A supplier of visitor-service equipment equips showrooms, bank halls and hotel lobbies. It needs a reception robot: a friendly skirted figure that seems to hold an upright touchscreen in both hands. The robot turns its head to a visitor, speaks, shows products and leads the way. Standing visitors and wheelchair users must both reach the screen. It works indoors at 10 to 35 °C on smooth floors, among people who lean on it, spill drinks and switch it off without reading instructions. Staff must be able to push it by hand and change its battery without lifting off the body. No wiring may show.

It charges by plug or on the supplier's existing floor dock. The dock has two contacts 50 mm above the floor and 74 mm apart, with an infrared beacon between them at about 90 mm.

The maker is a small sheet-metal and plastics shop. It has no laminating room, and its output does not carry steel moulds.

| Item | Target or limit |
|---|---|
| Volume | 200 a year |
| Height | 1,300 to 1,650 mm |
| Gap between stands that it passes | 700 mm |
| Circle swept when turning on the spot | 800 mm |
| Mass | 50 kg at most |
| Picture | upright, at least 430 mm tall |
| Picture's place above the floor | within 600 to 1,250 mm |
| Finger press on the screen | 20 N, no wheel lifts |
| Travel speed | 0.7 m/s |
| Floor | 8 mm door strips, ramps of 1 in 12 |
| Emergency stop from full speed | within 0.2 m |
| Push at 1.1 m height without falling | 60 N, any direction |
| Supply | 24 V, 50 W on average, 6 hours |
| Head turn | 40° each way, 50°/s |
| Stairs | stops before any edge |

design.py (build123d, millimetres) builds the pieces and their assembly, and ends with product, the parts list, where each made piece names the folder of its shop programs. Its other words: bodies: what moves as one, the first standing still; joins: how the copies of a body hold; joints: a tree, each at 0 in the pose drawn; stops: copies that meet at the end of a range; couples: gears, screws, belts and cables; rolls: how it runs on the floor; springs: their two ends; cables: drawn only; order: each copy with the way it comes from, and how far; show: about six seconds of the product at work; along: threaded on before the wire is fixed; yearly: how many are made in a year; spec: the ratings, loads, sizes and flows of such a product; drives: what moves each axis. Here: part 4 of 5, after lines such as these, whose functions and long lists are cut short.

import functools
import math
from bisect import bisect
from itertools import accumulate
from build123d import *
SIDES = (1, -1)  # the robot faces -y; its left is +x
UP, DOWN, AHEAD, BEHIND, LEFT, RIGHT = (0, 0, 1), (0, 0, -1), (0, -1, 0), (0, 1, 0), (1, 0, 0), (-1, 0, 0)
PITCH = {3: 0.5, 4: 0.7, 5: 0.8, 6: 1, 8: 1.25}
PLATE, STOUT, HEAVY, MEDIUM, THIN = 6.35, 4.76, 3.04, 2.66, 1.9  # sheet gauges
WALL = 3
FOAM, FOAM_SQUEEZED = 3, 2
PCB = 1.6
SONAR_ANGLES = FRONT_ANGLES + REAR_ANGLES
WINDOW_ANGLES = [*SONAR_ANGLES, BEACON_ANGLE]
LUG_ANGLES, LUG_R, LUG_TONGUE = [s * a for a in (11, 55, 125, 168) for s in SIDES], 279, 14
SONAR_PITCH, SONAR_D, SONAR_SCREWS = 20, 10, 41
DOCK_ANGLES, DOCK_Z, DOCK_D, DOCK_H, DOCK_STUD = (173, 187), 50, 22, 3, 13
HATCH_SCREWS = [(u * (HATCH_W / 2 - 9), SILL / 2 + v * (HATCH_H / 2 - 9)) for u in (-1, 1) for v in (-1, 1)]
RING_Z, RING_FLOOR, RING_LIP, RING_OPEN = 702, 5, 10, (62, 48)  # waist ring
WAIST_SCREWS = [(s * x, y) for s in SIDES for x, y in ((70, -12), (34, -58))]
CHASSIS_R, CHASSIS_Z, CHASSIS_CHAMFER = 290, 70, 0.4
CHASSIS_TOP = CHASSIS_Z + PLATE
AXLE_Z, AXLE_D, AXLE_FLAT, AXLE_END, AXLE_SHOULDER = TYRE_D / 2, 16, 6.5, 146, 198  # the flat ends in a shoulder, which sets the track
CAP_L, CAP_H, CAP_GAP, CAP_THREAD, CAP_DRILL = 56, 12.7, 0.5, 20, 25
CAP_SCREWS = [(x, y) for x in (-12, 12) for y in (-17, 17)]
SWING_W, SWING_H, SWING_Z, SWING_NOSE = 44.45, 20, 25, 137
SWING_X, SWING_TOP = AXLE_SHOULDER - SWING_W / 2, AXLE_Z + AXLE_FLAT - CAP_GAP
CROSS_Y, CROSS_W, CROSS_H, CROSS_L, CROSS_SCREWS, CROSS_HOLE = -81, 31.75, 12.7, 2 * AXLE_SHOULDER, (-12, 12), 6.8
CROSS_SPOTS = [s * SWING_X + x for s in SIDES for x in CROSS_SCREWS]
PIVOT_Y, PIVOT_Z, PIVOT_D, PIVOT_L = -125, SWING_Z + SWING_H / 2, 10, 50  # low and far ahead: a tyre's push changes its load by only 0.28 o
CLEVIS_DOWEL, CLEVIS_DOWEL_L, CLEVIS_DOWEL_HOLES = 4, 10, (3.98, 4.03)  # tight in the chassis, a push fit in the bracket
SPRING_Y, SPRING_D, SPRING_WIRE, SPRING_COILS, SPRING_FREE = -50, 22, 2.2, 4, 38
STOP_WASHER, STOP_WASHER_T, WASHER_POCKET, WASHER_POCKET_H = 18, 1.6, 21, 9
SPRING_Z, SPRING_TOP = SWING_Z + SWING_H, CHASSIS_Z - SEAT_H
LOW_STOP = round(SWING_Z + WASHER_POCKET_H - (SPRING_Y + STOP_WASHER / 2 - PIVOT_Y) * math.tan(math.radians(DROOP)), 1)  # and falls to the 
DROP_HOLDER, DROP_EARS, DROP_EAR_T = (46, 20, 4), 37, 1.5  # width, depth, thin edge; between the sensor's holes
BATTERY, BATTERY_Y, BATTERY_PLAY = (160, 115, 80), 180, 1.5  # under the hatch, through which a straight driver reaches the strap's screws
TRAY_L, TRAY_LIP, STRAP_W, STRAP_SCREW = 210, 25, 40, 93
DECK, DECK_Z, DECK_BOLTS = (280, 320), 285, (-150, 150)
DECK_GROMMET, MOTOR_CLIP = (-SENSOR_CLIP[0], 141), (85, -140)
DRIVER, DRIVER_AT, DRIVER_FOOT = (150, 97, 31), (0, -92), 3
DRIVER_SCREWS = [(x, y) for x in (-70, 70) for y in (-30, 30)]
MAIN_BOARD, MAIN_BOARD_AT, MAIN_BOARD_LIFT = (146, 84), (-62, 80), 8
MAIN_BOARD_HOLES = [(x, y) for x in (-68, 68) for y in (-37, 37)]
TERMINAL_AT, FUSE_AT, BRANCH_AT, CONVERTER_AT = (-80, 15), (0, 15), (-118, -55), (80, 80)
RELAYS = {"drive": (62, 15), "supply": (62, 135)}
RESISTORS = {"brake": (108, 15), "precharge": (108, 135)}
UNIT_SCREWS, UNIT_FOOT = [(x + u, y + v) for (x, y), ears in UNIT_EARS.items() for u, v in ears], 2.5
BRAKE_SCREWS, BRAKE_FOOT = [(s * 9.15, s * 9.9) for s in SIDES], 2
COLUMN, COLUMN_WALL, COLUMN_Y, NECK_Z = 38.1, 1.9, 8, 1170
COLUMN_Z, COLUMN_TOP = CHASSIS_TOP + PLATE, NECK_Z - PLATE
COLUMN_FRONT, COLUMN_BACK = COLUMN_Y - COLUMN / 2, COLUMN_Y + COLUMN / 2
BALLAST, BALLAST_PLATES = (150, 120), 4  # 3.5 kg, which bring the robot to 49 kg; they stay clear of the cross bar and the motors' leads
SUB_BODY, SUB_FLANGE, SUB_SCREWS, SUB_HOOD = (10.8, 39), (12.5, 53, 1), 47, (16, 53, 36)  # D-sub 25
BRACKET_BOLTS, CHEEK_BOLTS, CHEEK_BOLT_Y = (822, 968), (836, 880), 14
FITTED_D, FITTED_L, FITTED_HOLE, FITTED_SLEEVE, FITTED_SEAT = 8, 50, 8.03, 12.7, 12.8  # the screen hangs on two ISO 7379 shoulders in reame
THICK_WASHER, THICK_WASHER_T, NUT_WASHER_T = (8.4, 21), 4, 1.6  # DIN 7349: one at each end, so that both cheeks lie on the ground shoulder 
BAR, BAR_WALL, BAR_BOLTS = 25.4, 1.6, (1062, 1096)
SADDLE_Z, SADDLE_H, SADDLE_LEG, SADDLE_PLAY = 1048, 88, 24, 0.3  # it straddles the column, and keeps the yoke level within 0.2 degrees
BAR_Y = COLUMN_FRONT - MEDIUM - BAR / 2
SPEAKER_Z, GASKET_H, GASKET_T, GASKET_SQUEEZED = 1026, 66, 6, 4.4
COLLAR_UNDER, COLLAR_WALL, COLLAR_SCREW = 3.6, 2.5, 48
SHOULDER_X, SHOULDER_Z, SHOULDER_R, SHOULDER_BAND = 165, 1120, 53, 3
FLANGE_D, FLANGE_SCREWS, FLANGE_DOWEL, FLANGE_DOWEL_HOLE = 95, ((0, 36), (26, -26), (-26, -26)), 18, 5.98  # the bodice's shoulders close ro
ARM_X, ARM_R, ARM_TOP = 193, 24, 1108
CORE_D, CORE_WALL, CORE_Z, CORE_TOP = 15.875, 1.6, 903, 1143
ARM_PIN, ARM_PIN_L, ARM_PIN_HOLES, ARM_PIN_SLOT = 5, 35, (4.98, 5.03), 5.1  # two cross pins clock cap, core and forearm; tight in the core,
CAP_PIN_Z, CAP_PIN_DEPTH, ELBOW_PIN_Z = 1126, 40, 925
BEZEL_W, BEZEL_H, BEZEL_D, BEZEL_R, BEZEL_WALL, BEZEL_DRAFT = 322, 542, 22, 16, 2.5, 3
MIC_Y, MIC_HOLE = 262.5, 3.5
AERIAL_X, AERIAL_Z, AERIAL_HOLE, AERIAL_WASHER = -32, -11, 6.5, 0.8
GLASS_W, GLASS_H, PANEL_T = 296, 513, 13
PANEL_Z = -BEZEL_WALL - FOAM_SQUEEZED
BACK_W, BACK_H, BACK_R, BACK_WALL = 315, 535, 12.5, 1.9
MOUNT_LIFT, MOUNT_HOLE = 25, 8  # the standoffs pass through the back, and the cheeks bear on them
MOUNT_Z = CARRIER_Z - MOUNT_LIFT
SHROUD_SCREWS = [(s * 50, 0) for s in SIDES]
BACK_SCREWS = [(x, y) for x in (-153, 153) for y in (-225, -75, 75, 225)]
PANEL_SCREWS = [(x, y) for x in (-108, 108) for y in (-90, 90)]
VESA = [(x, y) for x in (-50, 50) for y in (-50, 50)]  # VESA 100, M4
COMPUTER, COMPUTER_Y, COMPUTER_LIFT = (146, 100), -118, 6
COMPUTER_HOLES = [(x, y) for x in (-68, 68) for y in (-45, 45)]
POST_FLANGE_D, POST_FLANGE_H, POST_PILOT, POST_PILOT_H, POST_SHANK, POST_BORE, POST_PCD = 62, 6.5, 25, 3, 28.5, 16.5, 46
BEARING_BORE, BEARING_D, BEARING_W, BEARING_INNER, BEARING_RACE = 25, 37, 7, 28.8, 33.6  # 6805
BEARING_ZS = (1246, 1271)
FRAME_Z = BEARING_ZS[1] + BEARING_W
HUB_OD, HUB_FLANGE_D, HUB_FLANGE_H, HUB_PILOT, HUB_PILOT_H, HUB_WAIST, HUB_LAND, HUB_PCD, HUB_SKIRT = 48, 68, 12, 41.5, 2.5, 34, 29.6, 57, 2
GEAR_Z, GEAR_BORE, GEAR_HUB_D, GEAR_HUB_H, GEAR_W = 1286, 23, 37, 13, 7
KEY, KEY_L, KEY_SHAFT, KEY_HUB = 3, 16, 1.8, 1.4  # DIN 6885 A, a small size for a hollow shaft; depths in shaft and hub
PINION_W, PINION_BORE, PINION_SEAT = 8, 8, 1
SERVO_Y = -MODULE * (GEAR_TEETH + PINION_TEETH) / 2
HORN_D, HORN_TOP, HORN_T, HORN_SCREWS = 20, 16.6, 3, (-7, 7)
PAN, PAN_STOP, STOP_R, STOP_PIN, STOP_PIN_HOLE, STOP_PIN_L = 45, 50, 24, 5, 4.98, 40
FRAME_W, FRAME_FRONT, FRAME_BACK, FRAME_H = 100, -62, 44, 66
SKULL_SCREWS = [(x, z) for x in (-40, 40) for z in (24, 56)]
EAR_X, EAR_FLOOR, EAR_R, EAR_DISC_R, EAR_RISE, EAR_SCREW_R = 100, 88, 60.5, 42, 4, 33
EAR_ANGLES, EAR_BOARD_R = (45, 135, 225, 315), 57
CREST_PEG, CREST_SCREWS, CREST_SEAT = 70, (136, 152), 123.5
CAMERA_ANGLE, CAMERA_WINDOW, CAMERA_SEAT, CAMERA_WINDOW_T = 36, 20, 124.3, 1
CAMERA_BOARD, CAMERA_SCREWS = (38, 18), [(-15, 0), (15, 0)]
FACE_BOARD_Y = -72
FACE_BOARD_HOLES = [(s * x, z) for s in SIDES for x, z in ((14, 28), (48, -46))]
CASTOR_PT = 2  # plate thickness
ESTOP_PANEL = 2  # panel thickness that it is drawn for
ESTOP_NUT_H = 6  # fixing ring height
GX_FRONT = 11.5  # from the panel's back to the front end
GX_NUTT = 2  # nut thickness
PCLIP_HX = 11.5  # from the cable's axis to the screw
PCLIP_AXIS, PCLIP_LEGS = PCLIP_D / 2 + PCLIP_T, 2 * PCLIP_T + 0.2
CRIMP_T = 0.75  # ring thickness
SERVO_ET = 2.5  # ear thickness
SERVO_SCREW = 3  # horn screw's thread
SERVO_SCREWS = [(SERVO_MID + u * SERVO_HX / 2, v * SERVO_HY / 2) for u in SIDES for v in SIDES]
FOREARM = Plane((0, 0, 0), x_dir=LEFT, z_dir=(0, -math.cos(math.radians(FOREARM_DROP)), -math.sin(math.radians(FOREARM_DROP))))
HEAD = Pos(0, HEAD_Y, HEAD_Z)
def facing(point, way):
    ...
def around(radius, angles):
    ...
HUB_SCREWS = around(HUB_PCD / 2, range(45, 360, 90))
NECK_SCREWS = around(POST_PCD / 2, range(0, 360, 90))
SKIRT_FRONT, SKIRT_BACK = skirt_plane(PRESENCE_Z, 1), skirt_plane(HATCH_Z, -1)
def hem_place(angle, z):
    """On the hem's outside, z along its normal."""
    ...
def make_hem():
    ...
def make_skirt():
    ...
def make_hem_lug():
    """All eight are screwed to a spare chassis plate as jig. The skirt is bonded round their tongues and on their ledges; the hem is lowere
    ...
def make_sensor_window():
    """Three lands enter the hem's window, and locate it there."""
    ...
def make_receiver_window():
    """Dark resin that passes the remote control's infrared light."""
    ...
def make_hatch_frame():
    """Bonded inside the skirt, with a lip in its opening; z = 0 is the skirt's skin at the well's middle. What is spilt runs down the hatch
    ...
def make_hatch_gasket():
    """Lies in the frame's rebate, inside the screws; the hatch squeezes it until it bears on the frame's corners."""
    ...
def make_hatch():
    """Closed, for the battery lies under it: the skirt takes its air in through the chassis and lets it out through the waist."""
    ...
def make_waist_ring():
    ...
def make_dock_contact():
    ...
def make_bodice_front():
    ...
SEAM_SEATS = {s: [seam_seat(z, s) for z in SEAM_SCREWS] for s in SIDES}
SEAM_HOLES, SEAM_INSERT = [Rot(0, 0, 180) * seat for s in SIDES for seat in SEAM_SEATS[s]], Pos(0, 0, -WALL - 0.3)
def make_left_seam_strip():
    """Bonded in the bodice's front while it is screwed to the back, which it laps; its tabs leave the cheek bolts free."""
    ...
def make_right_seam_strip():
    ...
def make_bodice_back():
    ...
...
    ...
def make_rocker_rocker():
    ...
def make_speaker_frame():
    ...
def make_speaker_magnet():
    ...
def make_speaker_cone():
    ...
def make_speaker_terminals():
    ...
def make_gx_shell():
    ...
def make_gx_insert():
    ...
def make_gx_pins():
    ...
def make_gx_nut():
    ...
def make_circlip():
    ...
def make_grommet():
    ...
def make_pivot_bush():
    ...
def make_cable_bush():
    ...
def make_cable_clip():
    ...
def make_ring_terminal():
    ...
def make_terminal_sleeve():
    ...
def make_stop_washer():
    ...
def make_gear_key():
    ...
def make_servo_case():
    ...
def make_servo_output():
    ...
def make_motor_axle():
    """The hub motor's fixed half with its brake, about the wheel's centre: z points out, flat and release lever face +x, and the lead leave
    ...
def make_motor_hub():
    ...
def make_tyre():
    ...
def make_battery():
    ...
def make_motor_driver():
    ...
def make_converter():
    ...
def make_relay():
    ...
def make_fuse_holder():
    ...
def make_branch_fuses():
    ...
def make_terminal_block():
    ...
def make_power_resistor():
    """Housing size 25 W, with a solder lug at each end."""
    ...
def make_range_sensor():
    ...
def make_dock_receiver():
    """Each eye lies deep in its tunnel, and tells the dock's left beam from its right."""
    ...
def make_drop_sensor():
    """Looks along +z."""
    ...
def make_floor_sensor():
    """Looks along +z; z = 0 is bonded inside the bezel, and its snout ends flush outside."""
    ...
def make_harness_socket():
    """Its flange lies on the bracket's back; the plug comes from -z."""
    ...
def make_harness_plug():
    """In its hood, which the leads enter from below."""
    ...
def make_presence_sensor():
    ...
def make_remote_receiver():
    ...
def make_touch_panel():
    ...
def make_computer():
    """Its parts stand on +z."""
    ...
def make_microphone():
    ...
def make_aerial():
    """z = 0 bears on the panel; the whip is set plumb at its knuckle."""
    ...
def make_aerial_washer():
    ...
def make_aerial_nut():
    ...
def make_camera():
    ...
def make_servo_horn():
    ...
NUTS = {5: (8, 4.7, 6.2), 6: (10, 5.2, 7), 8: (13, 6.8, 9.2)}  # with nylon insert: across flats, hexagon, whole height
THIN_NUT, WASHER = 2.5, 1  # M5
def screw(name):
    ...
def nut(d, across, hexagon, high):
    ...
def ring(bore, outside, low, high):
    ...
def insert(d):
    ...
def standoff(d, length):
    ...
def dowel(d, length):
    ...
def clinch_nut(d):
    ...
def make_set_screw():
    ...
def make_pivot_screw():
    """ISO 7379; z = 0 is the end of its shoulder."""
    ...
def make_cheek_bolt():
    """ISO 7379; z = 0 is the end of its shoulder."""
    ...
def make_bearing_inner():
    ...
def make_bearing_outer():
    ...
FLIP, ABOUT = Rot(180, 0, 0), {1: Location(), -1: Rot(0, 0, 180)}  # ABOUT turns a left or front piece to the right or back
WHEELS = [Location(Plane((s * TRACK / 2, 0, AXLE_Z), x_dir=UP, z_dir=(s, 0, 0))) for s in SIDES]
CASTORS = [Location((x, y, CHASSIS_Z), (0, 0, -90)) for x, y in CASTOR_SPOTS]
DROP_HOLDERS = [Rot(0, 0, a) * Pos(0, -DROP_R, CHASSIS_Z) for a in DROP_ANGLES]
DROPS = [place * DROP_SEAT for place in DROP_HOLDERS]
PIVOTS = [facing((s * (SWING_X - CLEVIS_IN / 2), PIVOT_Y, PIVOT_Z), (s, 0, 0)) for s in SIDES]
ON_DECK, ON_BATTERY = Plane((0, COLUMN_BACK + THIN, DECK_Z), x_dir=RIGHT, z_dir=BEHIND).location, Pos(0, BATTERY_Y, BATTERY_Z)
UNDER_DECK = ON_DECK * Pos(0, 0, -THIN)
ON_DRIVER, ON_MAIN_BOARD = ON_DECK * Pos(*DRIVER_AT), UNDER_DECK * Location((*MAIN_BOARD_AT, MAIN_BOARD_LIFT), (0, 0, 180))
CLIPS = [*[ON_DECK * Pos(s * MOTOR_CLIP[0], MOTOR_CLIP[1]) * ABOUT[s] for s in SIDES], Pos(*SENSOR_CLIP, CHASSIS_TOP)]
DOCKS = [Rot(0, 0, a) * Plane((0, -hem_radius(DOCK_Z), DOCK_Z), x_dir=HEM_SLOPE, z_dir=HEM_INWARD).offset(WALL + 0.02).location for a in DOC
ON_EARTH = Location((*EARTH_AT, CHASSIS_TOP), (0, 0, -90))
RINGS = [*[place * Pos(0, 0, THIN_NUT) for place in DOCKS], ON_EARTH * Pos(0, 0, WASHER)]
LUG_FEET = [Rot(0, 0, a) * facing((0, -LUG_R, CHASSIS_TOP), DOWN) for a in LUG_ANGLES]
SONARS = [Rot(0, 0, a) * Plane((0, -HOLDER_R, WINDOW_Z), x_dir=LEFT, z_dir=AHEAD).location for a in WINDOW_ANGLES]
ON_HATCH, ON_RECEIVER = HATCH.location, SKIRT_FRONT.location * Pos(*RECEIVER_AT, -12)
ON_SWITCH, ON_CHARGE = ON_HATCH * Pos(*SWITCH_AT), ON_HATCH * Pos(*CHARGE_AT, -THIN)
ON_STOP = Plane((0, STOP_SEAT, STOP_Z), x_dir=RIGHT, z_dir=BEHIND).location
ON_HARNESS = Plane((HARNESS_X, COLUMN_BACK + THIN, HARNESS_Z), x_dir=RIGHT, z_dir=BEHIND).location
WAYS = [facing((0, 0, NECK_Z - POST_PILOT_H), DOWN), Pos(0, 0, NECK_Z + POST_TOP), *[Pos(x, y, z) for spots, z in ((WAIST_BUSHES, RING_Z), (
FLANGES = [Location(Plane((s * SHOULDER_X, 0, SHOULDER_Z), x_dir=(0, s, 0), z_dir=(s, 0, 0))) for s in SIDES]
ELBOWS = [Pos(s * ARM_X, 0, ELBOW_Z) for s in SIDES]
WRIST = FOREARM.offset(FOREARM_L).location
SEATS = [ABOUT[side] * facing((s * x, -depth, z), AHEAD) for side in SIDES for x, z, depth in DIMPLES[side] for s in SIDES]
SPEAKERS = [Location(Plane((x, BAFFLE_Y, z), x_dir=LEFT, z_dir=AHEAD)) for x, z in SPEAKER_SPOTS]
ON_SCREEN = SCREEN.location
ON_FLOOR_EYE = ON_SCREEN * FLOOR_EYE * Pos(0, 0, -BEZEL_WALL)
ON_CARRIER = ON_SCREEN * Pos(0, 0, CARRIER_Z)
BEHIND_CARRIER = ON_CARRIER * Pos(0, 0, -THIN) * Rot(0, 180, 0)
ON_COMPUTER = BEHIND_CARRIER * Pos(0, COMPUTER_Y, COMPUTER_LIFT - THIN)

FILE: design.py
BLOCKS = [ON_CARRIER * Pos(x, y) * FLIP for x, y in BACK_SCREWS]
ON_CHEEKS = {s: [facing((s * (COLUMN / 2 + MEDIUM), CHEEK_BOLT_Y, z), (s, 0, 0)) for z in CHEEK_BOLTS] for s in SIDES}
ON_SERVO = Pos(0, SERVO_Y, FRAME_Z + STOUT)
PINION_Z = HORN_TOP - PINION_SEAT
ON_FACE_BOARD = HEAD * Plane((0, FACE_BOARD_Y + PCB, 0), x_dir=LEFT, z_dir=AHEAD).location
ON_CAMERA, EARS = HEAD * CAMERA, [HEAD * ear(s) for s in SIDES]
SKULL_SEATS = [facing((x, FRAME_BACK, FRAME_Z + z), AHEAD) for x, z in SKULL_SCREWS]

SCREWS = {  # those in tapped metal are set with medium threadlocker; through-bolts have nylon-insert nuts
    "Castor screw": "ISO7380 M6x8",
    "Pivot bracket screw": "ISO7380 M8x20",
    "Axle screw": "ISO4762 M8x30",
    "Cross bar screw": "ISO7380 M6x30",
    "Spring bolt": "ISO7380 M6x60",
    "Drop holder screw": "TAPPING 2.9x13",
    "Drop sensor screw": "TAPPING 2.9x9.5",
    "Strap screw": "ISO7380 M5x10",
    "Driver screw": "ISO7380 M4x8",
    "Deck bolt": "ISO4762 M6x50",
    "Resistor screw": "ISO7380 M3x6",
    "Clip screw": "ISO7380 M4x8",
    "Earth screw": "ISO7380 M5x8",
    "Chassis board screw": "ISO7380 M3x6",
    "Unit screw": "ISO7380 M4x8",
    "Foot screw": "ISO7380 M8x50",
    "Lug screw": "ISO7380 M5x12",
    "Waist screw": "ISO7380 M5x10",
    "Hatch screw": "ISO7380 M4x8",
    "Sensor screw": "TAPPING 2.2x6.5",
    "Bar bolt": "ISO4762 M6x50",
    "Bracket bolt": "ISO4762 M6x50",
    "Bodice screw": "ISO7380 M4x8",
    "Seam screw": "ISO7380 M4x10",
    "Speaker screw": "ISO7380 M3x5",
    "Socket screw": "ISO7380 M3x5",
    "Shoulder screw": "ISO4762 M5x12",
    "Wrist screw": "TAPPING 3.5x16",
    "Neck post screw": "ISO4762 M5x12",
    "Collar screw": "ISO7380 M4x12",
    "Head frame screw": "ISO7380 M4x12",
    "Servo screw": "ISO7380 M4x8",
    "Horn screw": "ISO7380 M3x5",
    "Pinion screw": "ISO7380 M3x10",
    "Skull screw": "ISO7380 M4x10",
    "Face board screw": "TAPPING 2.9x9.5",
    "Camera screw": "TAPPING 2.2x6.5",
    "Ear screw": "TAPPING 2.9x13",
    "Crest screw": "TAPPING 2.9x16",
    "Panel screw": "ISO7380 M3x6",
    "Computer screw": "ISO7380 M3x6",
    "Screen back screw": "ISO7380 M3x8",
    "Screen mount screw": "ISO7380 M4x12",
    "Shroud screw": "ISO7380 M3x6",
}

if __name__ == "__main__":
    fixing = {name: screw(size) for name, size in SCREWS.items()}
    castor_plate, castor_fork, castor_wheel = make_castor_plate(), make_castor_fork(), make_castor_wheel()
    motor_axle, motor_hub, tyre, swing_arm, axle_cap = make_motor_axle(), make_motor_hub(), make_tyre(), make_swing_arm(), make_axle_cap()
    pivot_bracket, pivot_screw, pivot_bush, cable_bush, cable_clip = make_pivot_bracket(), make_pivot_screw(), make_pivot_bush(), make_cable_bush(), make_cable_clip()
    drop_holder, drop_sensor, drive_relay, power_resistor = make_drop_holder(), make_drop_sensor(), make_relay(), make_power_resistor()
    spring_post, spring_cap, wheel_spring, ring_terminal, terminal_sleeve = make_spring_post(), make_spring_cap(), make_wheel_spring(), make_ring_terminal(), make_terminal_sleeve()
    hem_lug, sensor_window, range_sensor, dock_contact = make_hem_lug(), make_sensor_window(), make_range_sensor(), make_dock_contact()
    arm_flange, shoulder_cap, upper_arm, arm_core, forearm = make_arm_flange(), make_shoulder_cap(), make_upper_arm(), make_arm_core(), make_forearm()
    speaker_frame, speaker_magnet, speaker_cone, speaker_terminals = make_speaker_frame(), make_speaker_magnet(), make_speaker_cone(), make_speaker_terminals()
    bearing_inner, bearing_outer, grommet, bezel_block = make_bearing_inner(), make_bearing_outer(), make_grommet(), make_bezel_block()
    eye_lens, ear_bracket, ear_board, ear_ring, ear_disc = make_eye_lens(), make_ear_bracket(), make_ear_board(), make_ear_ring(), make_ear_disc()
    insert_m3, insert_m4, insert_m5, clinch_m3, clinch_m4 = insert(3), insert(4), insert(5), clinch_nut(3), clinch_nut(4)
    nut_m5, nut_m6, nut_m8, thin_nut = nut(5, *NUTS[5]), nut(6, *NUTS[6]), nut(8, *NUTS[8]), nut(5, NUTS[5][0], THIN_NUT, THIN_NUT)
    board_standoff, computer_standoff, mount_standoff = standoff(3, MAIN_BOARD_LIFT), standoff(3, COMPUTER_LIFT), standoff(4, MOUNT_LIFT)
    arm_dowel, bracket_dowel, stop_washer, column_sleeve = dowel(6, 12), dowel(CLEVIS_DOWEL, CLEVIS_DOWEL_L), make_stop_washer(), make_column_sleeve()
    cheek_sleeve, cheek_bolt, cheek_spacer, cheek_washer = make_cheek_sleeve(), make_cheek_bolt(), ring(*THICK_WASHER, 0, THICK_WASHER_T), ring(6.4, 12, 0, NUT_WASHER_T)
    arm_pin, ballast_plate = dowel(ARM_PIN, ARM_PIN_L), make_ballast_plate()
    assembly = Compound(children=[
        Pos(0, 0, CHASSIS_Z) * make_chassis_plate(),  # Chassis plate-1
        *[place * castor_plate for place in CASTORS],  # Castor plate
        *[place * castor_fork for place in CASTORS],  # Castor fork
        *[place * castor_wheel for place in CASTORS],  # Castor wheel
        *[facing((x, y, CHASSIS_Z - CASTOR_PT), DOWN) * fixing["Castor screw"] for x, y in CASTOR_SCREWS],  # Castor screw
        *[Pos(x, y, CHASSIS_TOP - CLEVIS_DOWEL_L) * bracket_dowel for x, y in DOWEL_SPOTS],  # Bracket dowel
        *[Pos(s * SWING_X, PIVOT_Y, CHASSIS_Z) * ABOUT[s] * FLIP * pivot_bracket for s in SIDES],  # Pivot bracket
        *[Pos(x, y, CHASSIS_Z - HEAVY) * FLIP * fixing["Pivot bracket screw"] for x, y in CLEVIS_SPOTS],  # Pivot bracket screw
        *[Pos(x, y, CHASSIS_TOP) * nut_m8 for x, y in CLEVIS_SPOTS],  # Pivot bracket nut
        *[place * pivot_screw for place in PIVOTS],  # Pivot screw
        *[place * Pos(0, 0, -HEAVY) * FLIP * nut_m8 for place in PIVOTS],  # Pivot nut
        *[Pos(s * SWING_X, 0, SWING_Z) * swing_arm for s in SIDES],  # Swing arm
        *[facing((s * SWING_X + u * SWING_W / 2, PIVOT_Y, PIVOT_Z), (u, 0, 0)) * pivot_bush for s in SIDES for u in SIDES],  # Pivot bush
        *[place * motor_axle for place in WHEELS],  # Motor axle
        *[place * motor_hub for place in WHEELS],  # Motor hub
        *[place * tyre for place in WHEELS],  # Tyre
        *[Pos(s * SWING_X, 0, AXLE_Z + AXLE_FLAT) * axle_cap for s in SIDES],  # Axle cap
        *[Pos(s * SWING_X + x, y, AXLE_Z + AXLE_FLAT + CAP_H) * fixing["Axle screw"] for s in SIDES for x, y in CAP_SCREWS],  # Axle screw
        Pos(0, CROSS_Y, SPRING_Z) * make_cross_bar(),  # Cross bar-1
        *[Pos(x, CROSS_Y, SWING_Z) * FLIP * fixing["Cross bar screw"] for x in CROSS_SPOTS],  # Cross bar screw
        *[Pos(s * SWING_X, SPRING_Y, LOW_STOP) * spring_post for s in SIDES],  # Spring post
        *[Pos(s * SWING_X, SPRING_Y, SPRING_Z) * wheel_spring for s in SIDES],  # Wheel spring
        *[Pos(s * SWING_X, SPRING_Y, CHASSIS_Z) * FLIP * spring_cap for s in SIDES],  # Spring cap
        *[Pos(s * SWING_X, SPRING_Y, LOW_STOP) * FLIP * stop_washer for s in SIDES],  # Stop washer
        *[Pos(s * SWING_X, SPRING_Y, LOW_STOP - STOP_WASHER_T) * FLIP * fixing["Spring bolt"] for s in SIDES],  # Spring bolt
        *[Pos(s * SWING_X, SPRING_Y, CHASSIS_TOP) * nut_m6 for s in SIDES],  # Spring nut
        *[place * drop_holder for place in DROP_HOLDERS],  # Drop holder
        *[Pos(x, y, CHASSIS_TOP) * fixing["Drop holder screw"] for x, y in DROP_SPOTS],  # Drop holder screw
        *[place * drop_sensor for place in DROPS],  # Drop sensor
        *[place * Pos(s * DROP_EARS / 2, 0, DROP_EAR_T) * fixing["Drop sensor screw"] for place in DROPS for s in SIDES],  # Drop sensor screw
        Pos(0, BATTERY_Y, CHASSIS_TOP) * make_battery_tray(),  # Battery tray-1
        ON_BATTERY * make_battery(),  # Battery-1
        ON_BATTERY * make_battery_strap(),  # Battery strap-1
        ON_BATTERY * Pos(0, 0, BATTERY[2] + FOAM_SQUEEZED) * make_battery_pad(),  # Battery pad-1
        *[ON_BATTERY * Pos(s * STRAP_SCREW, 0, THIN) * fixing["Strap screw"] for s in SIDES],  # Strap screw
        ON_DRIVER * make_motor_driver(),  # Motor driver-1
        *[ON_DRIVER * Pos(x, y, DRIVER_FOOT) * fixing["Driver screw"] for x, y in DRIVER_SCREWS],  # Driver screw
        UNDER_DECK * make_deck(),  # Deck-1
        *[ON_DECK * Pos(0, y) * fixing["Deck bolt"] for y in DECK_BOLTS],  # Deck bolt
        *[UNDER_DECK * Pos(0, y, -COLUMN) * FLIP * nut_m6 for y in DECK_BOLTS],  # Deck lock nut
        *[UNDER_DECK * Pos(x, y) * board_standoff for x, y in MAIN_BOARD_SPOTS],  # Board standoff
        ON_MAIN_BOARD * make_chassis_board(),  # Chassis board-1
        *[ON_MAIN_BOARD * Pos(x, y, PCB) * fixing["Chassis board screw"] for x, y in MAIN_BOARD_HOLES],  # Chassis board screw
        *[UNDER_DECK * Pos(x, y) * FLIP * clinch_m4 for x, y in DECK_NUTS],  # Deck nut
        ON_DECK * Pos(*CONVERTER_AT) * make_converter(),  # Converter-1
        *[ON_DECK * Pos(*spot) * drive_relay for spot in RELAYS.values()],  # Drive relay
        ON_DECK * Pos(*FUSE_AT) * make_fuse_holder(),  # Fuse holder-1
        ON_DECK * Pos(*BRANCH_AT) * make_branch_fuses(),  # Branch fuses-1
        ON_DECK * Pos(*TERMINAL_AT) * make_terminal_block(),  # Terminal block-1
        *[ON_DECK * Pos(x, y, UNIT_FOOT) * fixing["Unit screw"] for x, y in UNIT_SCREWS],  # Unit screw
        *[UNDER_DECK * Pos(x, y) * FLIP * clinch_m3 for x, y in BRAKE_SPOTS],  # Resistor nut
        ON_DECK * Pos(*RESISTORS["brake"]) * power_resistor,  # Brake resistor-1
        ON_DECK * Pos(*RESISTORS["precharge"]) * power_resistor,  # Precharge resistor-1
        *[ON_DECK * Pos(x, y, BRAKE_FOOT) * fixing["Resistor screw"] for x, y in BRAKE_SPOTS],  # Resistor screw
        *[place * cable_clip for place in CLIPS],  # Cable clip
        *[place * Pos(PCLIP_HX, 0, PCLIP_LEGS) * fixing["Clip screw"] for place in CLIPS],  # Clip screw
        *[place * ring_terminal for place in RINGS],  # Ring terminal
        *[place * terminal_sleeve for place in RINGS],  # Terminal sleeve
        ON_EARTH * ring(5.3, 10, 0, WASHER),  # Earth washer-1
        ON_EARTH * Pos(0, 0, WASHER + CRIMP_T) * fixing["Earth screw"],  # Earth screw-1
        Pos(0, COLUMN_Y, CHASSIS_TOP) * make_column_foot(),  # Column foot-1
        Pos(0, COLUMN_Y) * make_column(),  # Column-1
        *[Pos(0, COLUMN_Y) * facing(mouth, inward) * column_sleeve for mouth, inward in COLUMN_BOLTS],  # Column sleeve
        *[Pos(0, COLUMN_Y) * facing(mouth, inward) * cheek_sleeve for mouth, inward in FITTED_BOLTS],  # Cheek sleeve
        Pos(0, 0, RING_Z - PLATE) * make_waist_plate(),  # Waist plate-1
        Pos(0, 0, COLUMN_TOP) * make_neck_plate(),  # Neck plate-1
        *[place * grommet for place in (Pos(0, COLUMN_Y) * facing(*CABLE_MOUTH) * FLIP, ON_DECK * Pos(*DECK_GROMMET))],  # Grommet
        *[Pos(x, y, COLUMN_Z) * fixing["Foot screw"] for x, y in FOOT_SPOTS],  # Foot screw
        *[Pos(0, COLUMN_Y, CHASSIS_Z - n * PLATE) * ballast_plate for n in range(1, BALLAST_PLATES + 1)],  # Ballast plate
        *[Pos(x, y, CHASSIS_Z - BALLAST_PLATES * PLATE) * FLIP * nut_m8 for x, y in FOOT_SPOTS],  # Foot nut
        Location() * make_skirt(),  # Skirt-1
        Location() * make_hem(),  # Hem-1
        Location() * make_waist_ring(),  # Waist ring-1
        *[Pos(x, y, RING_Z + RING_FLOOR) * fixing["Waist screw"] for x, y in WAIST_SCREWS],  # Waist screw
        *[Rot(0, 0, a) * hem_lug for a in LUG_ANGLES],  # Hem lug
        *[place * insert_m5 for place in LUG_FEET],  # Lug insert
        *[place * Pos(0, 0, PLATE) * fixing["Lug screw"] for place in LUG_FEET],  # Lug screw
        *[Rot(0, 0, a) * sensor_window for a in WINDOW_ANGLES],  # Sensor window
        *[place * range_sensor for place in SONARS[:-1]],  # Range sensor
        SONARS[-1] * make_dock_receiver(),  # Dock receiver-1
        *[place * Pos(s * SONAR_SCREWS / 2, 0, -PCB) * FLIP * fixing["Sensor screw"] for place in SONARS for s in SIDES],  # Sensor screw
        *[hem_place(a, DOCK_Z) * dock_contact for a in DOCK_ANGLES],  # Dock contact
        *[place * thin_nut for place in DOCKS],  # Dock nut
        *[place * Pos(0, 0, THIN_NUT + CRIMP_T) * nut_m5 for place in DOCKS],  # Dock lock nut
        SKIRT_FRONT.location * make_presence_sensor(),  # Presence sensor-1
        Location() * make_receiver_window(),  # Receiver window-1
        ON_RECEIVER * make_remote_receiver(),  # Remote receiver-1
        SKIRT_BACK.location * make_hatch_frame(),  # Hatch frame-1
        *[ON_HATCH * Pos(x, y, -THIN) * insert_m4 for x, y in HATCH_SCREWS],  # Hatch insert
        ON_HATCH * Pos(0, 0, -THIN - GASKET_SQUEEZED) * make_hatch_gasket(),  # Hatch gasket-1
        ON_HATCH * make_hatch(),  # Hatch-1
        *[ON_HATCH * Pos(x, y) * fixing["Hatch screw"] for x, y in HATCH_SCREWS],  # Hatch screw
        ON_STOP * make_estop_body(),  # Stop button body-1
        ON_STOP * make_estop_head(),  # Stop button head-1
        ON_STOP * Pos(0, 0, ESTOP_PANEL - WALL) * make_estop_nut(),  # Stop button nut-1
        ON_STOP * make_estop_contacts(),  # Stop button contacts-1
        ON_SWITCH * make_rocker_body(),  # Main switch body-1
        ON_SWITCH * make_rocker_rocker(),  # Main switch rocker-1
        ON_CHARGE * make_gx_shell(),  # Charge socket shell-1
        ON_CHARGE * make_gx_insert(),  # Charge socket insert-1
        ON_CHARGE * make_gx_pins(),  # Charge socket pins-1
        ON_CHARGE * make_gx_nut(),  # Charge socket nut-1
        Pos(0, BAR_Y, SHOULDER_Z) * make_shoulder_bar(),  # Shoulder bar-1
        Pos(0, COLUMN_FRONT, SADDLE_Z) * make_bar_saddle(),  # Bar saddle-1
        *[place * arm_flange for place in FLANGES],  # Arm flange
        *[place * Pos(0, FLANGE_DOWEL, -PLATE) * arm_dowel for place in FLANGES],  # Arm dowel
        *[facing((0, COLUMN_FRONT - MEDIUM, z), AHEAD) * fixing["Bar bolt"] for z in BAR_BOLTS],  # Bar bolt
        *[facing((0, COLUMN_BACK, z), BEHIND) * nut_m6 for z in BAR_BOLTS],  # Bar nut
        *[ABOUT[s] * Pos(SHOULDER_X, 0, SHOULDER_Z) * shoulder_cap for s in SIDES],  # Shoulder cap
        *[place * Pos(x, y) * FLIP * insert_m5 for place in FLANGES for x, y in FLANGE_SCREWS],  # Shoulder insert
        *[place * Pos(x, y, -PLATE) * FLIP * fixing["Shoulder screw"] for place in FLANGES for x, y in FLANGE_SCREWS],  # Shoulder screw
        *[Pos(s * ARM_X, 0, CORE_Z) * arm_core for s in SIDES],  # Arm core
        *[facing((s * (SHOULDER_X + CAP_PIN_DEPTH), 0, CAP_PIN_Z), (-s, 0, 0)) * arm_pin for s in SIDES],  # Cap pin
        *[facing((s * ARM_X, -ARM_PIN_L / 2, ELBOW_PIN_Z), BEHIND) * arm_pin for s in SIDES],  # Elbow pin
        *[Pos(s * ARM_X, 0, ARM_TOP) * upper_arm for s in SIDES],  # Upper arm
        *[place * forearm for place in ELBOWS],  # Forearm
        ELBOWS[0] * WRIST * make_left_hand(),  # Left hand-1
        ELBOWS[1] * WRIST * make_right_hand(),  # Right hand-1
        *[place * WRIST_SEAT * fixing["Wrist screw"] for place in ELBOWS],  # Wrist screw
        Location() * make_front_bracket(),  # Front bracket-1
        ABOUT[-1] * make_rear_bracket(),  # Rear bracket-1
        *[facing((0, COLUMN_FRONT - THIN, z), AHEAD) * fixing["Bracket bolt"] for z in BRACKET_BOLTS],  # Bracket bolt
        *[facing((0, COLUMN_BACK + THIN, z), BEHIND) * nut_m6 for z in BRACKET_BOLTS],  # Bracket nut
        *[place * Pos(0, 0, -WALL - THIN) * FLIP * clinch_m4 for place in SEATS],  # Bodice nut
        *[facing((x, BAFFLE_Y + THIN, z), BEHIND) * clinch_m3 for x, z in SPEAKER_SCREWS],  # Speaker nut
        *[place * speaker_frame for place in SPEAKERS],  # Speaker frame
        *[place * speaker_magnet for place in SPEAKERS],  # Speaker magnet
        *[place * speaker_cone for place in SPEAKERS],  # Speaker cone
        *[place * speaker_terminals for place in SPEAKERS],  # Speaker terminals
        *[facing((x, BAFFLE_Y - 0.8, z), AHEAD) * fixing["Speaker screw"] for x, z in SPEAKER_SCREWS],  # Speaker screw
        Plane.XZ.offset(-BAFFLE_Y).location * Pos(0, SPEAKER_Z) * make_speaker_gasket(),  # Speaker gasket-1
        *[ON_HARNESS * Pos(0, s * SUB_SCREWS / 2, -THIN) * FLIP * clinch_m3 for s in SIDES],  # Socket nut
        ON_HARNESS * make_harness_socket(),  # Harness socket-1
        *[ON_HARNESS * Pos(0, s * SUB_SCREWS / 2, SUB_FLANGE[2]) * fixing["Socket screw"] for s in SIDES],  # Socket screw
        ON_HARNESS * make_harness_plug(),  # Harness plug-1
        Location() * make_bodice_front(),  # Bodice front-1
        ABOUT[-1] * make_bodice_back(),  # Bodice back-1
        *[place * fixing["Bodice screw"] for place in SEATS],  # Bodice screw
        Location() * make_left_seam_strip(),  # Left seam strip-1
        Location() * make_right_seam_strip(),  # Right seam strip-1
        *[seat * SEAM_INSERT * insert_m4 for s in SIDES for seat in SEAM_SEATS[s]],  # Seam insert
        *[seat * fixing["Seam screw"] for s in SIDES for seat in SEAM_SEATS[s]],  # Seam screw
        Pos(0, 0, NECK_Z) * make_neck_post(),  # Neck post-1
        *[Pos(x, y, NECK_Z + POST_FLANGE_H) * fixing["Neck post screw"] for x, y in NECK_SCREWS],  # Neck post screw
        *[place * cable_bush for place in WAYS],  # Cable bush
        Pos(0, 0, NECK_Z) * make_neck_sleeve(),  # Neck sleeve-1
        Location() * make_collar(),  # Collar-1
        *[facing((s * COLLAR_SCREW, 0, NECK_Z), DOWN) * insert_m4 for s in SIDES],  # Collar insert
        *[facing((s * COLLAR_SCREW, 0, COLUMN_TOP), DOWN) * fixing["Collar screw"] for s in SIDES],  # Collar screw
        ON_SCREEN * make_bezel(),  # Bezel-1
        *[place * bezel_block for place in BLOCKS],  # Bezel block
        *[place * insert_m3 for place in BLOCKS],  # Bezel insert
        ON_SCREEN * Pos(0, MIC_Y, -BEZEL_WALL) * make_microphone(),  # Microphone-1
        ON_SCREEN * AERIAL * make_aerial_washer(),  # Aerial washer-1
        ON_SCREEN * AERIAL * Pos(0, 0, 0.85 * AERIAL_WASHER) * make_aerial(),  # Aerial-1
        ON_SCREEN * AERIAL * Pos(0, 0, -BEZEL_WALL) * make_aerial_nut(),  # Aerial nut-1
        ON_FLOOR_EYE * make_floor_sensor(),  # Floor sensor-1
        ON_SCREEN * Pos(0, 0, -BEZEL_WALL) * make_panel_gasket(),  # Panel gasket-1
        ON_SCREEN * Pos(0, 0, PANEL_Z) * make_touch_panel(),  # Touch panel-1
        ON_CARRIER * make_panel_carrier(),  # Panel carrier-1
        *[BEHIND_CARRIER * Pos(x, y) * fixing["Panel screw"] for x, y in PANEL_SCREWS],  # Panel screw
        *[BEHIND_CARRIER * Pos(x, y, -THIN) * mount_standoff for x, y in VESA],  # Mount standoff
        *[ON_COMPUTER * Pos(x, y, -COMPUTER_LIFT) * computer_standoff for x, y in COMPUTER_HOLES],  # Computer standoff
        ON_COMPUTER * make_computer(),  # Computer-1
        *[ON_COMPUTER * Pos(x, y, PCB) * fixing["Computer screw"] for x, y in COMPUTER_HOLES],  # Computer screw
        BEHIND_CARRIER * make_screen_back(),  # Screen back-1
        *[BEHIND_CARRIER * Pos(x, y, BACK_WALL) * fixing["Screen back screw"] for x, y in BACK_SCREWS],  # Screen back screw
        ON_SCREEN * make_left_cheek(),  # Left cheek-1
        ON_SCREEN * make_right_cheek(),  # Right cheek-1
        ON_SCREEN * make_shroud(),  # Shroud-1
        *[ON_SCREEN * Pos(x, y, MOUNT_Z - MEDIUM) * FLIP * fixing["Screen mount screw"] for x, y in VESA],  # Screen mount screw
        *[ON_SCREEN * Pos(x, y, MOUNT_Z - MEDIUM - WALL) * FLIP * fixing["Shroud screw"] for x, y in SHROUD_SCREWS],  # Shroud screw
        *[place * cheek_spacer for s in SIDES for place in ON_CHEEKS[s]],  # Cheek spacer
        *[place * Pos(0, 0, THICK_WASHER_T - FITTED_L) * cheek_bolt for place in ON_CHEEKS[1]],  # Cheek bolt
        *[place * Pos(0, 0, THICK_WASHER_T) * cheek_washer for place in ON_CHEEKS[-1]],  # Cheek washer
        *[place * Pos(0, 0, THICK_WASHER_T + NUT_WASHER_T) * nut_m6 for place in ON_CHEEKS[-1]],  # Cheek nut

        Pos(0, 0, FRAME_Z) * make_head_hub(),  # Head hub-1
        *[Pos(0, 0, z) * bearing_inner for z in BEARING_ZS],  # Neck bearing inner
        *[Pos(0, 0, z) * bearing_outer for z in BEARING_ZS],  # Neck bearing outer
        Pos(0, 0, BEARING_ZS[0] + BEARING_W) * make_bearing_spacer(),  # Bearing spacer-1
        Pos(0, 0, FRAME_Z) * make_circlip(),  # Circlip-1
        Pos(0, STOP_R, FRAME_Z - HUB_FLANGE_H) * dowel(STOP_PIN, STOP_PIN_L),  # Stop pin-1
        Pos(0, 0, FRAME_Z) * make_head_frame(),  # Head frame-1
        *[Pos(x, y, FRAME_Z + STOUT) * fixing["Head frame screw"] for x, y in HUB_SCREWS],  # Head frame screw
        ON_SERVO * make_servo_case(),  # Servo case-1
        ON_SERVO * make_servo_output(),  # Servo output-1
        ON_SERVO * make_servo_horn(),  # Servo horn-1
        ON_SERVO * Pos(0, 0, HORN_TOP) * fixing["Horn screw"],  # Horn screw-1
        *[ON_SERVO * Pos(x, y, SERVO_ET) * fixing["Servo screw"] for x, y in SERVO_SCREWS],  # Servo screw
        ON_SERVO * Pos(0, 0, PINION_Z) * make_pinion(),  # Pinion-1
        *[ON_SERVO * Pos(x, 0, PINION_Z + PINION_W) * fixing["Pinion screw"] for x in HORN_SCREWS],  # Pinion screw
        Pos(0, 0, NECK_Z) * KEY_SEAT * make_gear_key(),  # Gear key-1
        Pos(0, 0, GEAR_Z) * make_neck_gear(),  # Neck gear-1
        facing((GEAR_BORE / 2 - KEY_SHAFT + KEY + SET_SCREW_L, 0, GEAR_Z + SET_SCREW_Z), LEFT) * make_set_screw(),  # Set screw-1
        HEAD * make_skull(),  # Skull-1
        HEAD * make_skull_block(),  # Skull block-1
        *[place * insert_m4 for place in SKULL_SEATS],  # Skull insert
        *[place * Pos(0, 0, STOUT) * fixing["Skull screw"] for place in SKULL_SEATS],  # Skull screw
        HEAD * make_face_shell(),  # Face shell-1
        *[place * Rot(0, 0, turn) * ear_bracket for turn in (0, 180) for place in EARS],  # Ear bracket
        HEAD * make_light_box(),  # Light box-1
        ON_CAMERA * make_camera_holder(),  # Camera holder-1
        *[HEAD * Rot(0, turn, 0) * eye_lens for turn in (0, 180)],  # Eye lens
        HEAD * make_mouth_lens(),  # Mouth lens-1
        ON_CAMERA * make_camera(),  # Camera-1
        *[ON_CAMERA * Pos(x, y, -PCB) * FLIP * fixing["Camera screw"] for x, y in CAMERA_SCREWS],  # Camera screw
        ON_FACE_BOARD * make_face_board(),  # Face board-1
        *[ON_FACE_BOARD * Pos(x, y) * FLIP * fixing["Face board screw"] for x, y in FACE_BOARD_HOLES],  # Face board screw
        *[place * ear_board for place in EARS],  # Ear board
        *[place * Pos(0, 0, PCB) * ear_ring for place in EARS],  # Ear ring
        *[place * Pos(x, y, PCB + EAR_FLANGE) * fixing["Ear screw"] for place in EARS for x, y in around(EAR_SCREW_R, EAR_ANGLES)],  # Ear screw
        *[place * Pos(0, 0, PCB) * ear_disc for place in EARS],  # Ear disc
        HEAD * make_crest(),  # Crest-1
        HEAD * on_head(CAMERA_ANGLE, CAMERA_SEAT) * make_camera_window(),  # Camera window-1
        *[HEAD * on_head(a, CREST_SEAT) * fixing["Crest screw"] for a in CREST_SCREWS],  # Crest screw
    ])


def copies(name, last, first=1):
    return [f"{name}-{n}" for n in range(first, last + 1)]


def xyz(spot):
    return [round(n, 3) + 0 for n in Vector(spot)]


def at(place, *spot):
    return (place * Pos(*spot)).position


def way(place, sign=1):
    return xyz(Plane(place).z_dir * sign)


def put(names, towards=UP, travel=40):
    return {"put": [names] if isinstance(names, str) else names, "from": xyz(towards), "travel": travel}


def group(name, *steps):
    return {"group": name, "steps": [{"put": [steps[0]]}, *steps[1:]]}


def made(name, material, finish):
    return {"folder": name.lower().replace(" ", "_"), "material": material, "finish": finish}


def bought(name, material, finish, grams, *threads):
    return {"bought": name, "material": material, "finish": finish, "grams": grams} | ({"threads": list(threads)} if threads else {})


def thread(male, d, start, end, pitch=None):
    return {"male": male, "d": d, "pitch": pitch or PITCH[d], "from": list(start), "to": list(end)}


WHITE, BLUE, GLOW, GREY = "#f1f2f0 paint", "#1c7fd0 paint", "#6f7dff plastic", "dark grey paint"
STEEL, SHEET, ALLOY = "mild steel S235", "aluminium 5052-H32", "aluminium 6061-T6"
MADE = {
    ("ABS", WHITE): ["Skirt", "Bezel", "Screen back", "Neck sleeve", "Upper arm", "Face shell", "Skull", "Shroud"],
    ("ABS", BLUE): ["Hem", "Bodice front", "Bodice back", "Shoulder cap", "Forearm"],
    ("PETG", BLUE): ["Crest"],
    ("ABS", "white plastic"): ["Hem lug", "Bezel block", "Ear bracket"],
    ("ABS", "black plastic"): ["Sensor window", "Drop holder", "Light box", "Camera holder"],
    ("PETG", "white plastic"): ["Waist ring", "Hatch frame", "Skull block"],
    ("PETG", "#1c7fd0 plastic"): ["Left seam strip", "Right seam strip"],
    ("PA12", WHITE): ["Collar", "Ear disc"],
    ("resin", WHITE): ["Left hand", "Right hand"],
    ("resin", GLOW): ["Eye lens", "Mouth lens", "Ear ring"],
    ("resin", "black plastic"): ["Receiver window"],
    ("acrylic", "#14161c plastic"): ["Camera window"],
    ("foam", "black foam"): ["Battery pad", "Hatch gasket", "Panel gasket", "Speaker gasket"],
    (STEEL, GREY): ["Chassis plate", "Column", "Column foot", "Waist plate", "Neck plate", "Column sleeve", "Cheek sleeve", "Shoulder bar", "Bar saddle", "Arm flange"],
    (STEEL, "zinc steel"): ["Ballast plate", "Pivot bracket", "Spring post", "Front bracket", "Rear bracket", "Left cheek", "Right cheek"],
    (SHEET, "aluminium"): ["Battery tray", "Battery strap", "Deck", "Panel carrier", "Head frame"],
    (SHEET, WHITE): ["Hatch"],
    (ALLOY, "aluminium"): ["Swing arm", "Cross bar", "Axle cap", "Arm core", "Neck post", "Head hub", "Bearing spacer", "Spring cap"],
    ("brass C360", "brass"): ["Neck gear"],
    ("brass C360", "nickel"): ["Dock contact"],
    ("free-cutting steel 11SMnPb30", "blackened steel"): ["Pinion"],
    ("spring steel", "spring steel"): ["Wheel spring"],
    ("FR4", "green"): ["Chassis board", "Face board", "Ear board"],
}
STANDARD = SCREWS | {
    "Dock nut": "ISO4035 M5",
    "Dock lock nut": "ISO7040 M5",
    "Earth washer": "ISO7089 M5",
    "Cheek washer": "ISO7089 M6",
    "Board standoff": f"STANDOFF M3x{MAIN_BOARD_LIFT}",
    "Computer standoff": f"STANDOFF M3x{COMPUTER_LIFT}",
    "Mount standoff": f"STANDOFF M4x{MOUNT_LIFT}",
    "Arm dowel": "ISO2338 6x12",
    **dict.fromkeys(("Cap pin", "Elbow pin"), f"ISO2338 {ARM_PIN}x{ARM_PIN_L}"),
    "Bracket dowel": f"ISO2338 {CLEVIS_DOWEL}x{CLEVIS_DOWEL_L}",
    "Set screw": f"ISO4026 M4x{SET_SCREW_L}",
    "Bezel insert": "INSERT M3x5",
    **dict.fromkeys(("Hatch insert", "Seam insert", "Collar insert", "Skull insert"), "INSERT M4x6"),
    **dict.fromkeys(("Lug insert", "Shoulder insert"), "INSERT M5x8"),
    **dict.fromkeys(("Spring nut", "Deck lock nut", "Bar nut", "Bracket nut", "Cheek nut"), "ISO7040 M6"),
    **dict.fromkeys(("Pivot nut", "Pivot bracket nut", "Foot nut"), "ISO7040 M8"),
    **dict.fromkeys(("Resistor nut", "Speaker nut", "Socket nut"), "CLINCH M3"),
    **dict.fromkeys(("Deck nut", "Bodice nut"), "CLINCH M4"),
    **dict.fromkeys(("Neck bearing inner", "Neck bearing outer"), "BEARING 6805"),
}
CASTOR = "swivel castor, top plate 60 x 60, 50 x 20 rubber, 40 kg"
MOTOR = "brushless hub motor 6.5 inch, 24 V 150 W, 0.7 N m/A, 0.6 ohm, with Hall sensors, 1024 pulse encoder and spring-applied brake 3 N m, 24 V 6 W, with hand release"
SERVO = "hobby servo standard 65 g, digital, 270 deg, 3.2 N m"
STOP_BUTTON = "emergency stop button 22 mm, 40 mm head, twist release, 2 NC"
MAIN_SWITCH = "round rocker switch, hole 23, on-off, splash-proof, 16 A 250 V"
CHARGE_SOCKET = "GX aviation connector, 16 mm panel socket, 2 pins, 125 V, 7 A"
SPEAKER = "full-range loudspeaker 52 x 52 x 32, 4 ohm, 5 W"
CRIMP = "crimp ring terminal M5, red, 0.5-1.5 mm2"
HARNESS = "D-sub 25 connector, 5 A, panel socket and hooded plug with slide lock"
WHIP = "Wi-Fi aerial 2.4 GHz with knuckle, bulkhead stud, rubber washer and nut"
UNITS = {
    "Castor plate": bought(CASTOR, "zinc steel", "zinc steel", 86),
    "Castor fork": bought(CASTOR, "zinc steel", "zinc steel", 93),
    "Castor wheel": bought(CASTOR, "pp", "grey rubber", 33),
    "Motor axle": bought(MOTOR, "steel", "steel", 1700),
    "Motor hub": bought(MOTOR, "aluminium", "aluminium", 1150),
    "Tyre": bought(MOTOR, "rubber", "black rubber", 450),
    "Pivot screw": bought("shoulder screw 10 x 50, M8, ISO 7379, 12.9", "alloy steel 12.9", "blackened steel", 45.1, thread(True, 8, (0, 0, -2.8), (0, 0, -13))),
    "Cheek bolt": bought("shoulder screw 8 x 50, M6, ISO 7379, 12.9", "alloy steel 12.9", "blackened steel", 27, thread(True, 6, (0, 0, -2.6), (0, 0, -11))),
    "Cheek spacer": bought("thick washer DIN 7349, 8.4 x 21 x 4, zinc steel", "mild steel", "zinc steel", 9.1),
    "Pivot bush": bought("flanged plain bush 10 x 12 x 10, flange 18, plastic", "filled pa6 with solid lubricant", "dark grey plastic", 0.71),
    "Cable bush": bought("flanged plain bush 15 x 17 x 9, flange 23, plastic", "filled pa6 with solid lubricant", "dark grey plastic", 0.9),
    "Stop washer": bought("large or penny washer ISO7093 M6, 18 x 1.6, zinc steel", "mild steel", "zinc steel", 2.79),
    "Stop pin": bought("hardened dowel pin 5 m6 x 40, steel, ISO 8734", "hardened steel, 60 HRC", "ground steel", 6.16),
    "Gear key": bought("parallel key DIN6885 A 3 x 3 x 16, steel C45", "steel C45", "bright steel", 1.08),
    "Cable clip": bought("nylon P-clip 7 mm, 10 wide, M4, black", "pa6", "black plastic", 0.7) | {"flexible": True},
    "Ring terminal": bought(CRIMP, "copper, tinned", "tin", 0.51),
    "Terminal sleeve": bought(CRIMP, "pvc", "red plastic", 0.08),
    "Battery": bought("lithium battery pack 24 V 15 Ah, with protection board, its thermistor, and a plug each for load and charge", "lithium cells in pvc", "blue plastic", 2500),
    "Motor driver": bought("two-channel hub motor driver 24 V, 2 x 15 A peak, RS-232, with enable input and two brake outputs", "aluminium", "black paint", 430),
    "Converter": bought("DC-DC converter 24 V to 12 V 5 A", "aluminium", "aluminium", 210),
    "Drive relay": bought("changeover power relay 24 V coil, 30 A contacts, with tab", "pa6", "black plastic", 35),
    "Brake resistor": bought("aluminium-housed wirewound resistor 0.47 ohm 25 W", "aluminium", "brass", 14),
    "Precharge resistor": bought("aluminium-housed wirewound resistor 47 ohm 25 W", "aluminium", "brass", 14),
    "Fuse holder": bought("blade fuse holder with 15 A fuse", "pa6", "black plastic", 18),
    "Branch fuses": bought("four-way fuse terminal block, each way with a 3 A blade fuse and a separate link for minus", "pa6", "black plastic", 45),
    "Terminal block": bought("three-pole distribution terminal block 30 A", "pa6", "grey plastic", 45),
    "Grommet": bought("rubber grommet for a 20 mm hole, 20 x 15, 2 mm panel", "rubber", "black rubber", 1.7) | {"flexible": True},
    "Range sensor": bought("ultrasonic range sensor module 5 V, 2 m", "glass epoxy board", "black plastic", 7),
    "Dock receiver": bought("two-eyed infrared docking beacon receiver module 5 V, 38 kHz", "glass epoxy board", "black plastic", 6),
    "Drop sensor": bought("infrared distance sensor 5 V, 20 to 150 mm, analogue", "abs", "black plastic", 3.6),
    "Floor sensor": bought("time-of-flight distance sensor module with cover glass, 8 x 8 zones, field 60 x 60 deg, 3.5 m, 15 Hz, 5 V", "abs", "black plastic", 3),
    "Harness socket": bought(HARNESS, "tinned steel", "tin", 11),
    "Harness plug": bought(HARNESS, "abs", "grey plastic", 28),
    "Presence sensor": bought("passive infrared presence sensor module 5 V, 12 mm lens", "abs", "dark grey plastic", 3),
    "Remote receiver": bought("infrared remote control receiver module 5 V, 38 kHz", "glass epoxy board", "black plastic", 2),
    "Stop button body": bought(STOP_BUTTON, "pa6", "black plastic", 14, thread(True, 22, (0, 0, -13), (0, 0, -0.5), 1.5)),
    "Stop button head": bought(STOP_BUTTON, "pa6", "red plastic", 14),
    "Stop button nut": bought(STOP_BUTTON, "pa6", "grey plastic", 4, thread(False, 22, (0, 0, -ESTOP_PANEL - ESTOP_NUT_H), (0, 0, -ESTOP_PANEL), 1.5)),
    "Stop button contacts": bought(STOP_BUTTON, "pa6", "grey plastic", 17),
    "Main switch body": bought(MAIN_SWITCH, "pa6", "black plastic", 6),
    "Main switch rocker": bought(MAIN_SWITCH, "pc", "black plastic", 2.5),
    "Charge socket shell": bought(CHARGE_SOCKET, "zinc alloy, nickel plated", "nickel", 9.6, thread(True, 16, (0, 0, 0), (0, 0, GX_FRONT), 1)),
    "Charge socket insert": bought(CHARGE_SOCKET, "phenolic", "black plastic", 1.2),
    "Charge socket pins": bought(CHARGE_SOCKET, "brass, silver plated", "brass", 0.91),
    "Charge socket nut": bought(CHARGE_SOCKET, "brass, nickel plated", "nickel", 1.4, thread(False, 16, (0, 0, THIN), (0, 0, THIN + GX_NUTT), 1)),
    "Speaker frame": bought(SPEAKER, "zinc steel", "zinc steel", 67),
    "Speaker magnet": bought(SPEAKER, "hard ferrite", "black ferrite", 37),
    "Speaker cone": bought(SPEAKER, "paper", "black", 1.4) | {"flexible": True},
    "Speaker terminals": bought(SPEAKER, "tinned brass", "tin", 0.4),
    "Touch panel": bought("21.5 inch LCD panel 1920 x 1080 with capacitive touch glass, 12 V 18 W", "glass", "#15171d plastic", 2900, *[thread(False, 3, (x, y, -PANEL_T), (x, y, 6 - PANEL_T)) for x, y in PANEL_SCREWS]),
    "Computer": bought("Android single-board computer 12 V 8 W, with Wi-Fi, LVDS, I2C, two RS-232 ports and stereo amplifier", "glass epoxy board", "green", 150),
    "Microphone": bought("wired electret microphone 6 mm with plug", "aluminium", "aluminium", 0.25),
    "Aerial": bought(WHIP, "abs", "white plastic", 7, thread(True, 6.35, (0, 0, 0), (0, 0, -9), 0.7)),
    "Aerial washer": bought(WHIP, "rubber", "white rubber", 0.03),
    "Aerial nut": bought(WHIP, "brass", "brass", 0.5, thread(False, 6.35, (0, 0, 0), (0, 0, -2), 0.7)),
    "Camera": bought("USB camera module 2 megapixel, 38 x 18, 5 V, with cone-tipped M12 pinhole lens, field 90 x 60 deg", "glass epoxy board", "black plastic", 12),
    "Servo case": bought(SERVO, "pa6, glass-filled", "black plastic", 63.8),
    "Servo output": bought(SERVO, "brass", "brass", 1.2, thread(False, SERVO_SCREW, (0, 0, 15.4), (0, 0, 10.6))),
    "Servo horn": bought("aluminium disc horn 20 mm for a 25 tooth servo spline", "aluminium", "aluminium", 2.6, *[thread(False, 3, (x, 0, HORN_TOP), (x, 0, HORN_TOP - HORN_T)) for x in HORN_SCREWS]),
    "Circlip": bought("shaft circlip DIN 471 25 x 1.2, groove 23.9 x 1.3", "spring steel", "blackened spring steel", 1.9),
}
HANDS = {1: "left", -1: "right"}
NUMBER = {1: 1, -1: 2}
HEM_SENSORS = [*copies("Range sensor", len(SONAR_ANGLES)), "Dock receiver-1"]
SCREEN_OUT, SCREEN_IN, HATCH_OUT, HATCH_IN = way(ON_SCREEN), way(ON_SCREEN, -1), way(ON_HATCH), way(ON_HATCH, -1)


def drive_unit(s):
    n = NUMBER[s]
    return [
        group(
            f"{HANDS[s]} drive",
            f"Swing arm-{n}",
            put(f"Pivot bush-{2 * n - 1}", LEFT, 15),
            put(f"Pivot bush-{2 * n}", RIGHT, 15),
            put([f"Motor axle-{n}", f"Motor hub-{n}", f"Tyre-{n}"], (s, 0, 0), 60),
            put(f"Axle cap-{n}"),
            put(copies("Axle screw", 4 * n, 4 * n - 3)),
        ),
        put(f"@{HANDS[s]} drive", (s, 0, 0), 60),
        put(copies("Cross bar screw", 2 * n, 2 * n - 1), DOWN),
    ]


def drop_unit(n, place):
    return [
        group(f"drop sensor {n}", f"Drop holder-{n}", put(f"Drop sensor-{n}", way(place), 15), put(copies("Drop sensor screw", 2 * n, 2 * n - 1), way(place), 15)),
        put(f"@drop sensor {n}", DOWN),
        put(copies("Drop holder screw", 2 * n, 2 * n - 1), UP, 15),
    ]


def arm_unit(s):
    n = NUMBER[s]
    return [
        group(
            f"{HANDS[s]} arm",
            f"Shoulder cap-{n}",
            put(copies("Shoulder insert", 3 * n, 3 * n - 2), (-s, 0, 0), 12),
            put(f"Arm core-{n}", DOWN, 90),
            put(f"Cap pin-{n}", (-s, 0, 0), 45),
            put(f"Upper arm-{n}", DOWN, 215),
            put(f"Elbow pin-{n}", BEHIND, 30),
            put(f"Forearm-{n}", DOWN, 45),
            put(f"{HANDS[s].title()} hand-1", FOREARM.z_dir, 30),
            put(f"Wrist screw-{n}", way(WRIST_SEAT), 20),
        ),
        put(f"@{HANDS[s]} arm", (s, 0, 0), 20),
        put(copies("Shoulder screw", 3 * n, 3 * n - 2), (-s, 0, 0), 15),
    ]


def seam_unit(s):
    return [
        group(f"{HANDS[s]} seam strip", f"{HANDS[s].title()} seam strip-1", *[put(f"Seam insert-{n}", way(seat), 10) for n, seat in enumerate(SEAM_SEATS[s], 3 * NUMBER[s] - 2)]),
        put(f"@{HANDS[s]} seam strip", (-s, 0, 0), 20),
    ]


ORDER = [
    {"put": ["Chassis plate-1"]},
    put(copies("Bracket dowel", 4) + copies("Cable bush", len(WAYS), 5), UP, 15),
    put(copies("Pivot bracket", 2), DOWN),
    put(copies("Pivot bracket screw", 4), DOWN),
    put(copies("Pivot bracket nut", 4), UP, 15),
    put(copies("Spring cap", 2), DOWN),
    put(copies("Wheel spring", 2), DOWN),
    group("swing", "Cross bar-1", *drive_unit(1), *drive_unit(-1)),
    put("@swing", DOWN, 180),  # the cross bar's screws are tightened once both pivots are in
    *[put(f"{name}-{n}", (s * out, 0, 0), travel) for s, n in NUMBER.items() for name, out, travel in (("Pivot screw", 1, 70), ("Pivot nut", -1, 15))],
    put(copies("Spring post", 2), DOWN),
    put(copies("Stop washer", 2), DOWN, 15),
    put(copies("Spring bolt", 2), DOWN, 65),
    put(copies("Spring nut", 2), UP, 15),
    *[step for n, place in enumerate(DROPS, 1) for step in drop_unit(n, place)],
    *[put([f"Castor plate-{n}", f"Castor fork-{n}", f"Castor wheel-{n}"], DOWN) for n in range(1, 5)],
    *[{"put": [f"Castor screw-{n}" for n in range(1, 17) if SIDES[(n - 1) // 2 % 2] == s], "path": [[0, 0, -10], [3 * s, 0, 0], [0, 0, -60]]} for s in SIDES],  # past the castors' axle bolts
    group(
        "mast",
        "Column foot-1",
        put("Column-1"),
        put("Waist plate-1", UP, 480),
        put("Neck plate-1"),
        put(copies("Column sleeve", 6), AHEAD, 45),
        put(copies("Cheek sleeve", 2), LEFT, 45),
        put("Grommet-1", BEHIND, 10),
        put(copies("Cable bush", 4, 3), UP, 15),
    ),
    put("@mast"),
    *[put(name, DOWN) for name in copies("Ballast plate", BALLAST_PLATES)],
    put(copies("Foot screw", 4), UP, 60),
    put(copies("Foot nut", 4), DOWN, 15),
    put("Cable clip-3"),
    put("Clip screw-3"),
    put("Earth washer-1"),
    put(["Ring terminal-3", "Terminal sleeve-3"]),
    put("Earth screw-1"),
    group(
        "deck",
        "Deck-1",
        put(copies("Board standoff", 4) + copies("Deck nut", len(DECK_NUTS)) + copies("Resistor nut", 4), AHEAD, 12),
        put("Grommet-2", BEHIND, 10),
        put(["Chassis board-1", "Motor driver-1", "Converter-1", *copies("Drive relay", 2), "Fuse holder-1", "Branch fuses-1", "Terminal block-1", "Brake resistor-1", "Precharge resistor-1", *copies("Cable clip", 2)], BEHIND),
        put(copies("Chassis board screw", 4) + copies("Driver screw", 4) + copies("Unit screw", len(UNIT_SCREWS)) + copies("Resistor screw", 4) + copies("Clip screw", 2), BEHIND),
    ),
    put("@deck", BEHIND),
    put(copies("Deck bolt", 2), BEHIND, 60),
    put(copies("Deck lock nut", 2), AHEAD, 15),
    put("Battery tray-1"),
    put("Battery-1"),
    group("strap", "Battery strap-1", put("Battery pad-1", DOWN, 90)),
    put("@strap", UP, 90),
    put(copies("Strap screw", 2)),
    group(
        "skirt",
        "Skirt-1",
        put("Waist ring-1", DOWN, 640),
        group("hatch frame", "Hatch frame-1", put(copies("Hatch insert", 4), HATCH_OUT), put("Hatch gasket-1", HATCH_OUT, 50)),
        put("@hatch frame", HATCH_IN, 60),
        put("Presence sensor-1", way(SKIRT_FRONT.location, -1), 20),
        put("Receiver window-1", way(SKIRT_FRONT.location, -1), 20),
        put("Remote receiver-1", way(SKIRT_FRONT.location, -1), 20),
        put(copies("Hem lug", len(LUG_ANGLES)), DOWN, 20),
        put(copies("Lug insert", len(LUG_ANGLES)), DOWN, 12),
        put("Hem-1", UP, 710),
        *[put(names, way(place, -1), 20) for n, (place, sensor) in enumerate(zip(SONARS, HEM_SENSORS), 1) for names in (f"Sensor window-{n}", sensor, copies("Sensor screw", 2 * n, 2 * n - 1))],
        *[put(f"Dock contact-{n}", way(place, -1), 20) for n, place in enumerate(DOCKS, 1)],
        *[put([f"{name}-{n}" for name in names], way(place), 15) for n, place in enumerate(DOCKS, 1) for names in (["Dock nut"], ["Ring terminal", "Terminal sleeve"], ["Dock lock nut"])],
    ),
    put("@skirt", UP, 1160),  # the waist ring is bonded on the lugs' jig too, screwed to a post as high as the waist plate
    put(copies("Lug screw", len(LUG_ANGLES)), DOWN, 80),
    put(copies("Waist screw", 4)),
    group(
        "hatch",
        "Hatch-1",
        put(["Main switch body-1", "Main switch rocker-1"], HATCH_OUT),
        put(["Charge socket shell-1", "Charge socket insert-1", "Charge socket pins-1"], HATCH_IN, 20),
        put("Charge socket nut-1", HATCH_OUT, 20),
    ),
    put("@hatch", HATCH_OUT, 90),
    put(copies("Hatch screw", 4), HATCH_OUT),
    group("yoke", "Shoulder bar-1", put("Bar saddle-1", BEHIND), *[put(f"{name}-{NUMBER[s]}", (s, 0, 0), 15) for s in SIDES for name in ("Arm flange", "Arm dowel")], *arm_unit(1), *arm_unit(-1)),
    put("@yoke", AHEAD, 200),
    put(copies("Bar bolt", 2), AHEAD, 60),
    put(copies("Bar nut", 2), BEHIND, 15),
    group(
        "front bracket",
        "Front bracket-1",
        put(copies("Bodice nut", 4) + copies("Speaker nut", 8), BEHIND, 10),
        *[put([f"Speaker {part}-{n}" for part in ("frame", "magnet", "cone", "terminals")], AHEAD) for n in (1, 2)],
        put(copies("Speaker screw", 8), AHEAD, 10),
        put("Speaker gasket-1", AHEAD, 15),
    ),
    put("@front bracket", AHEAD),
    put(copies("Bracket bolt", 2), AHEAD, 60),
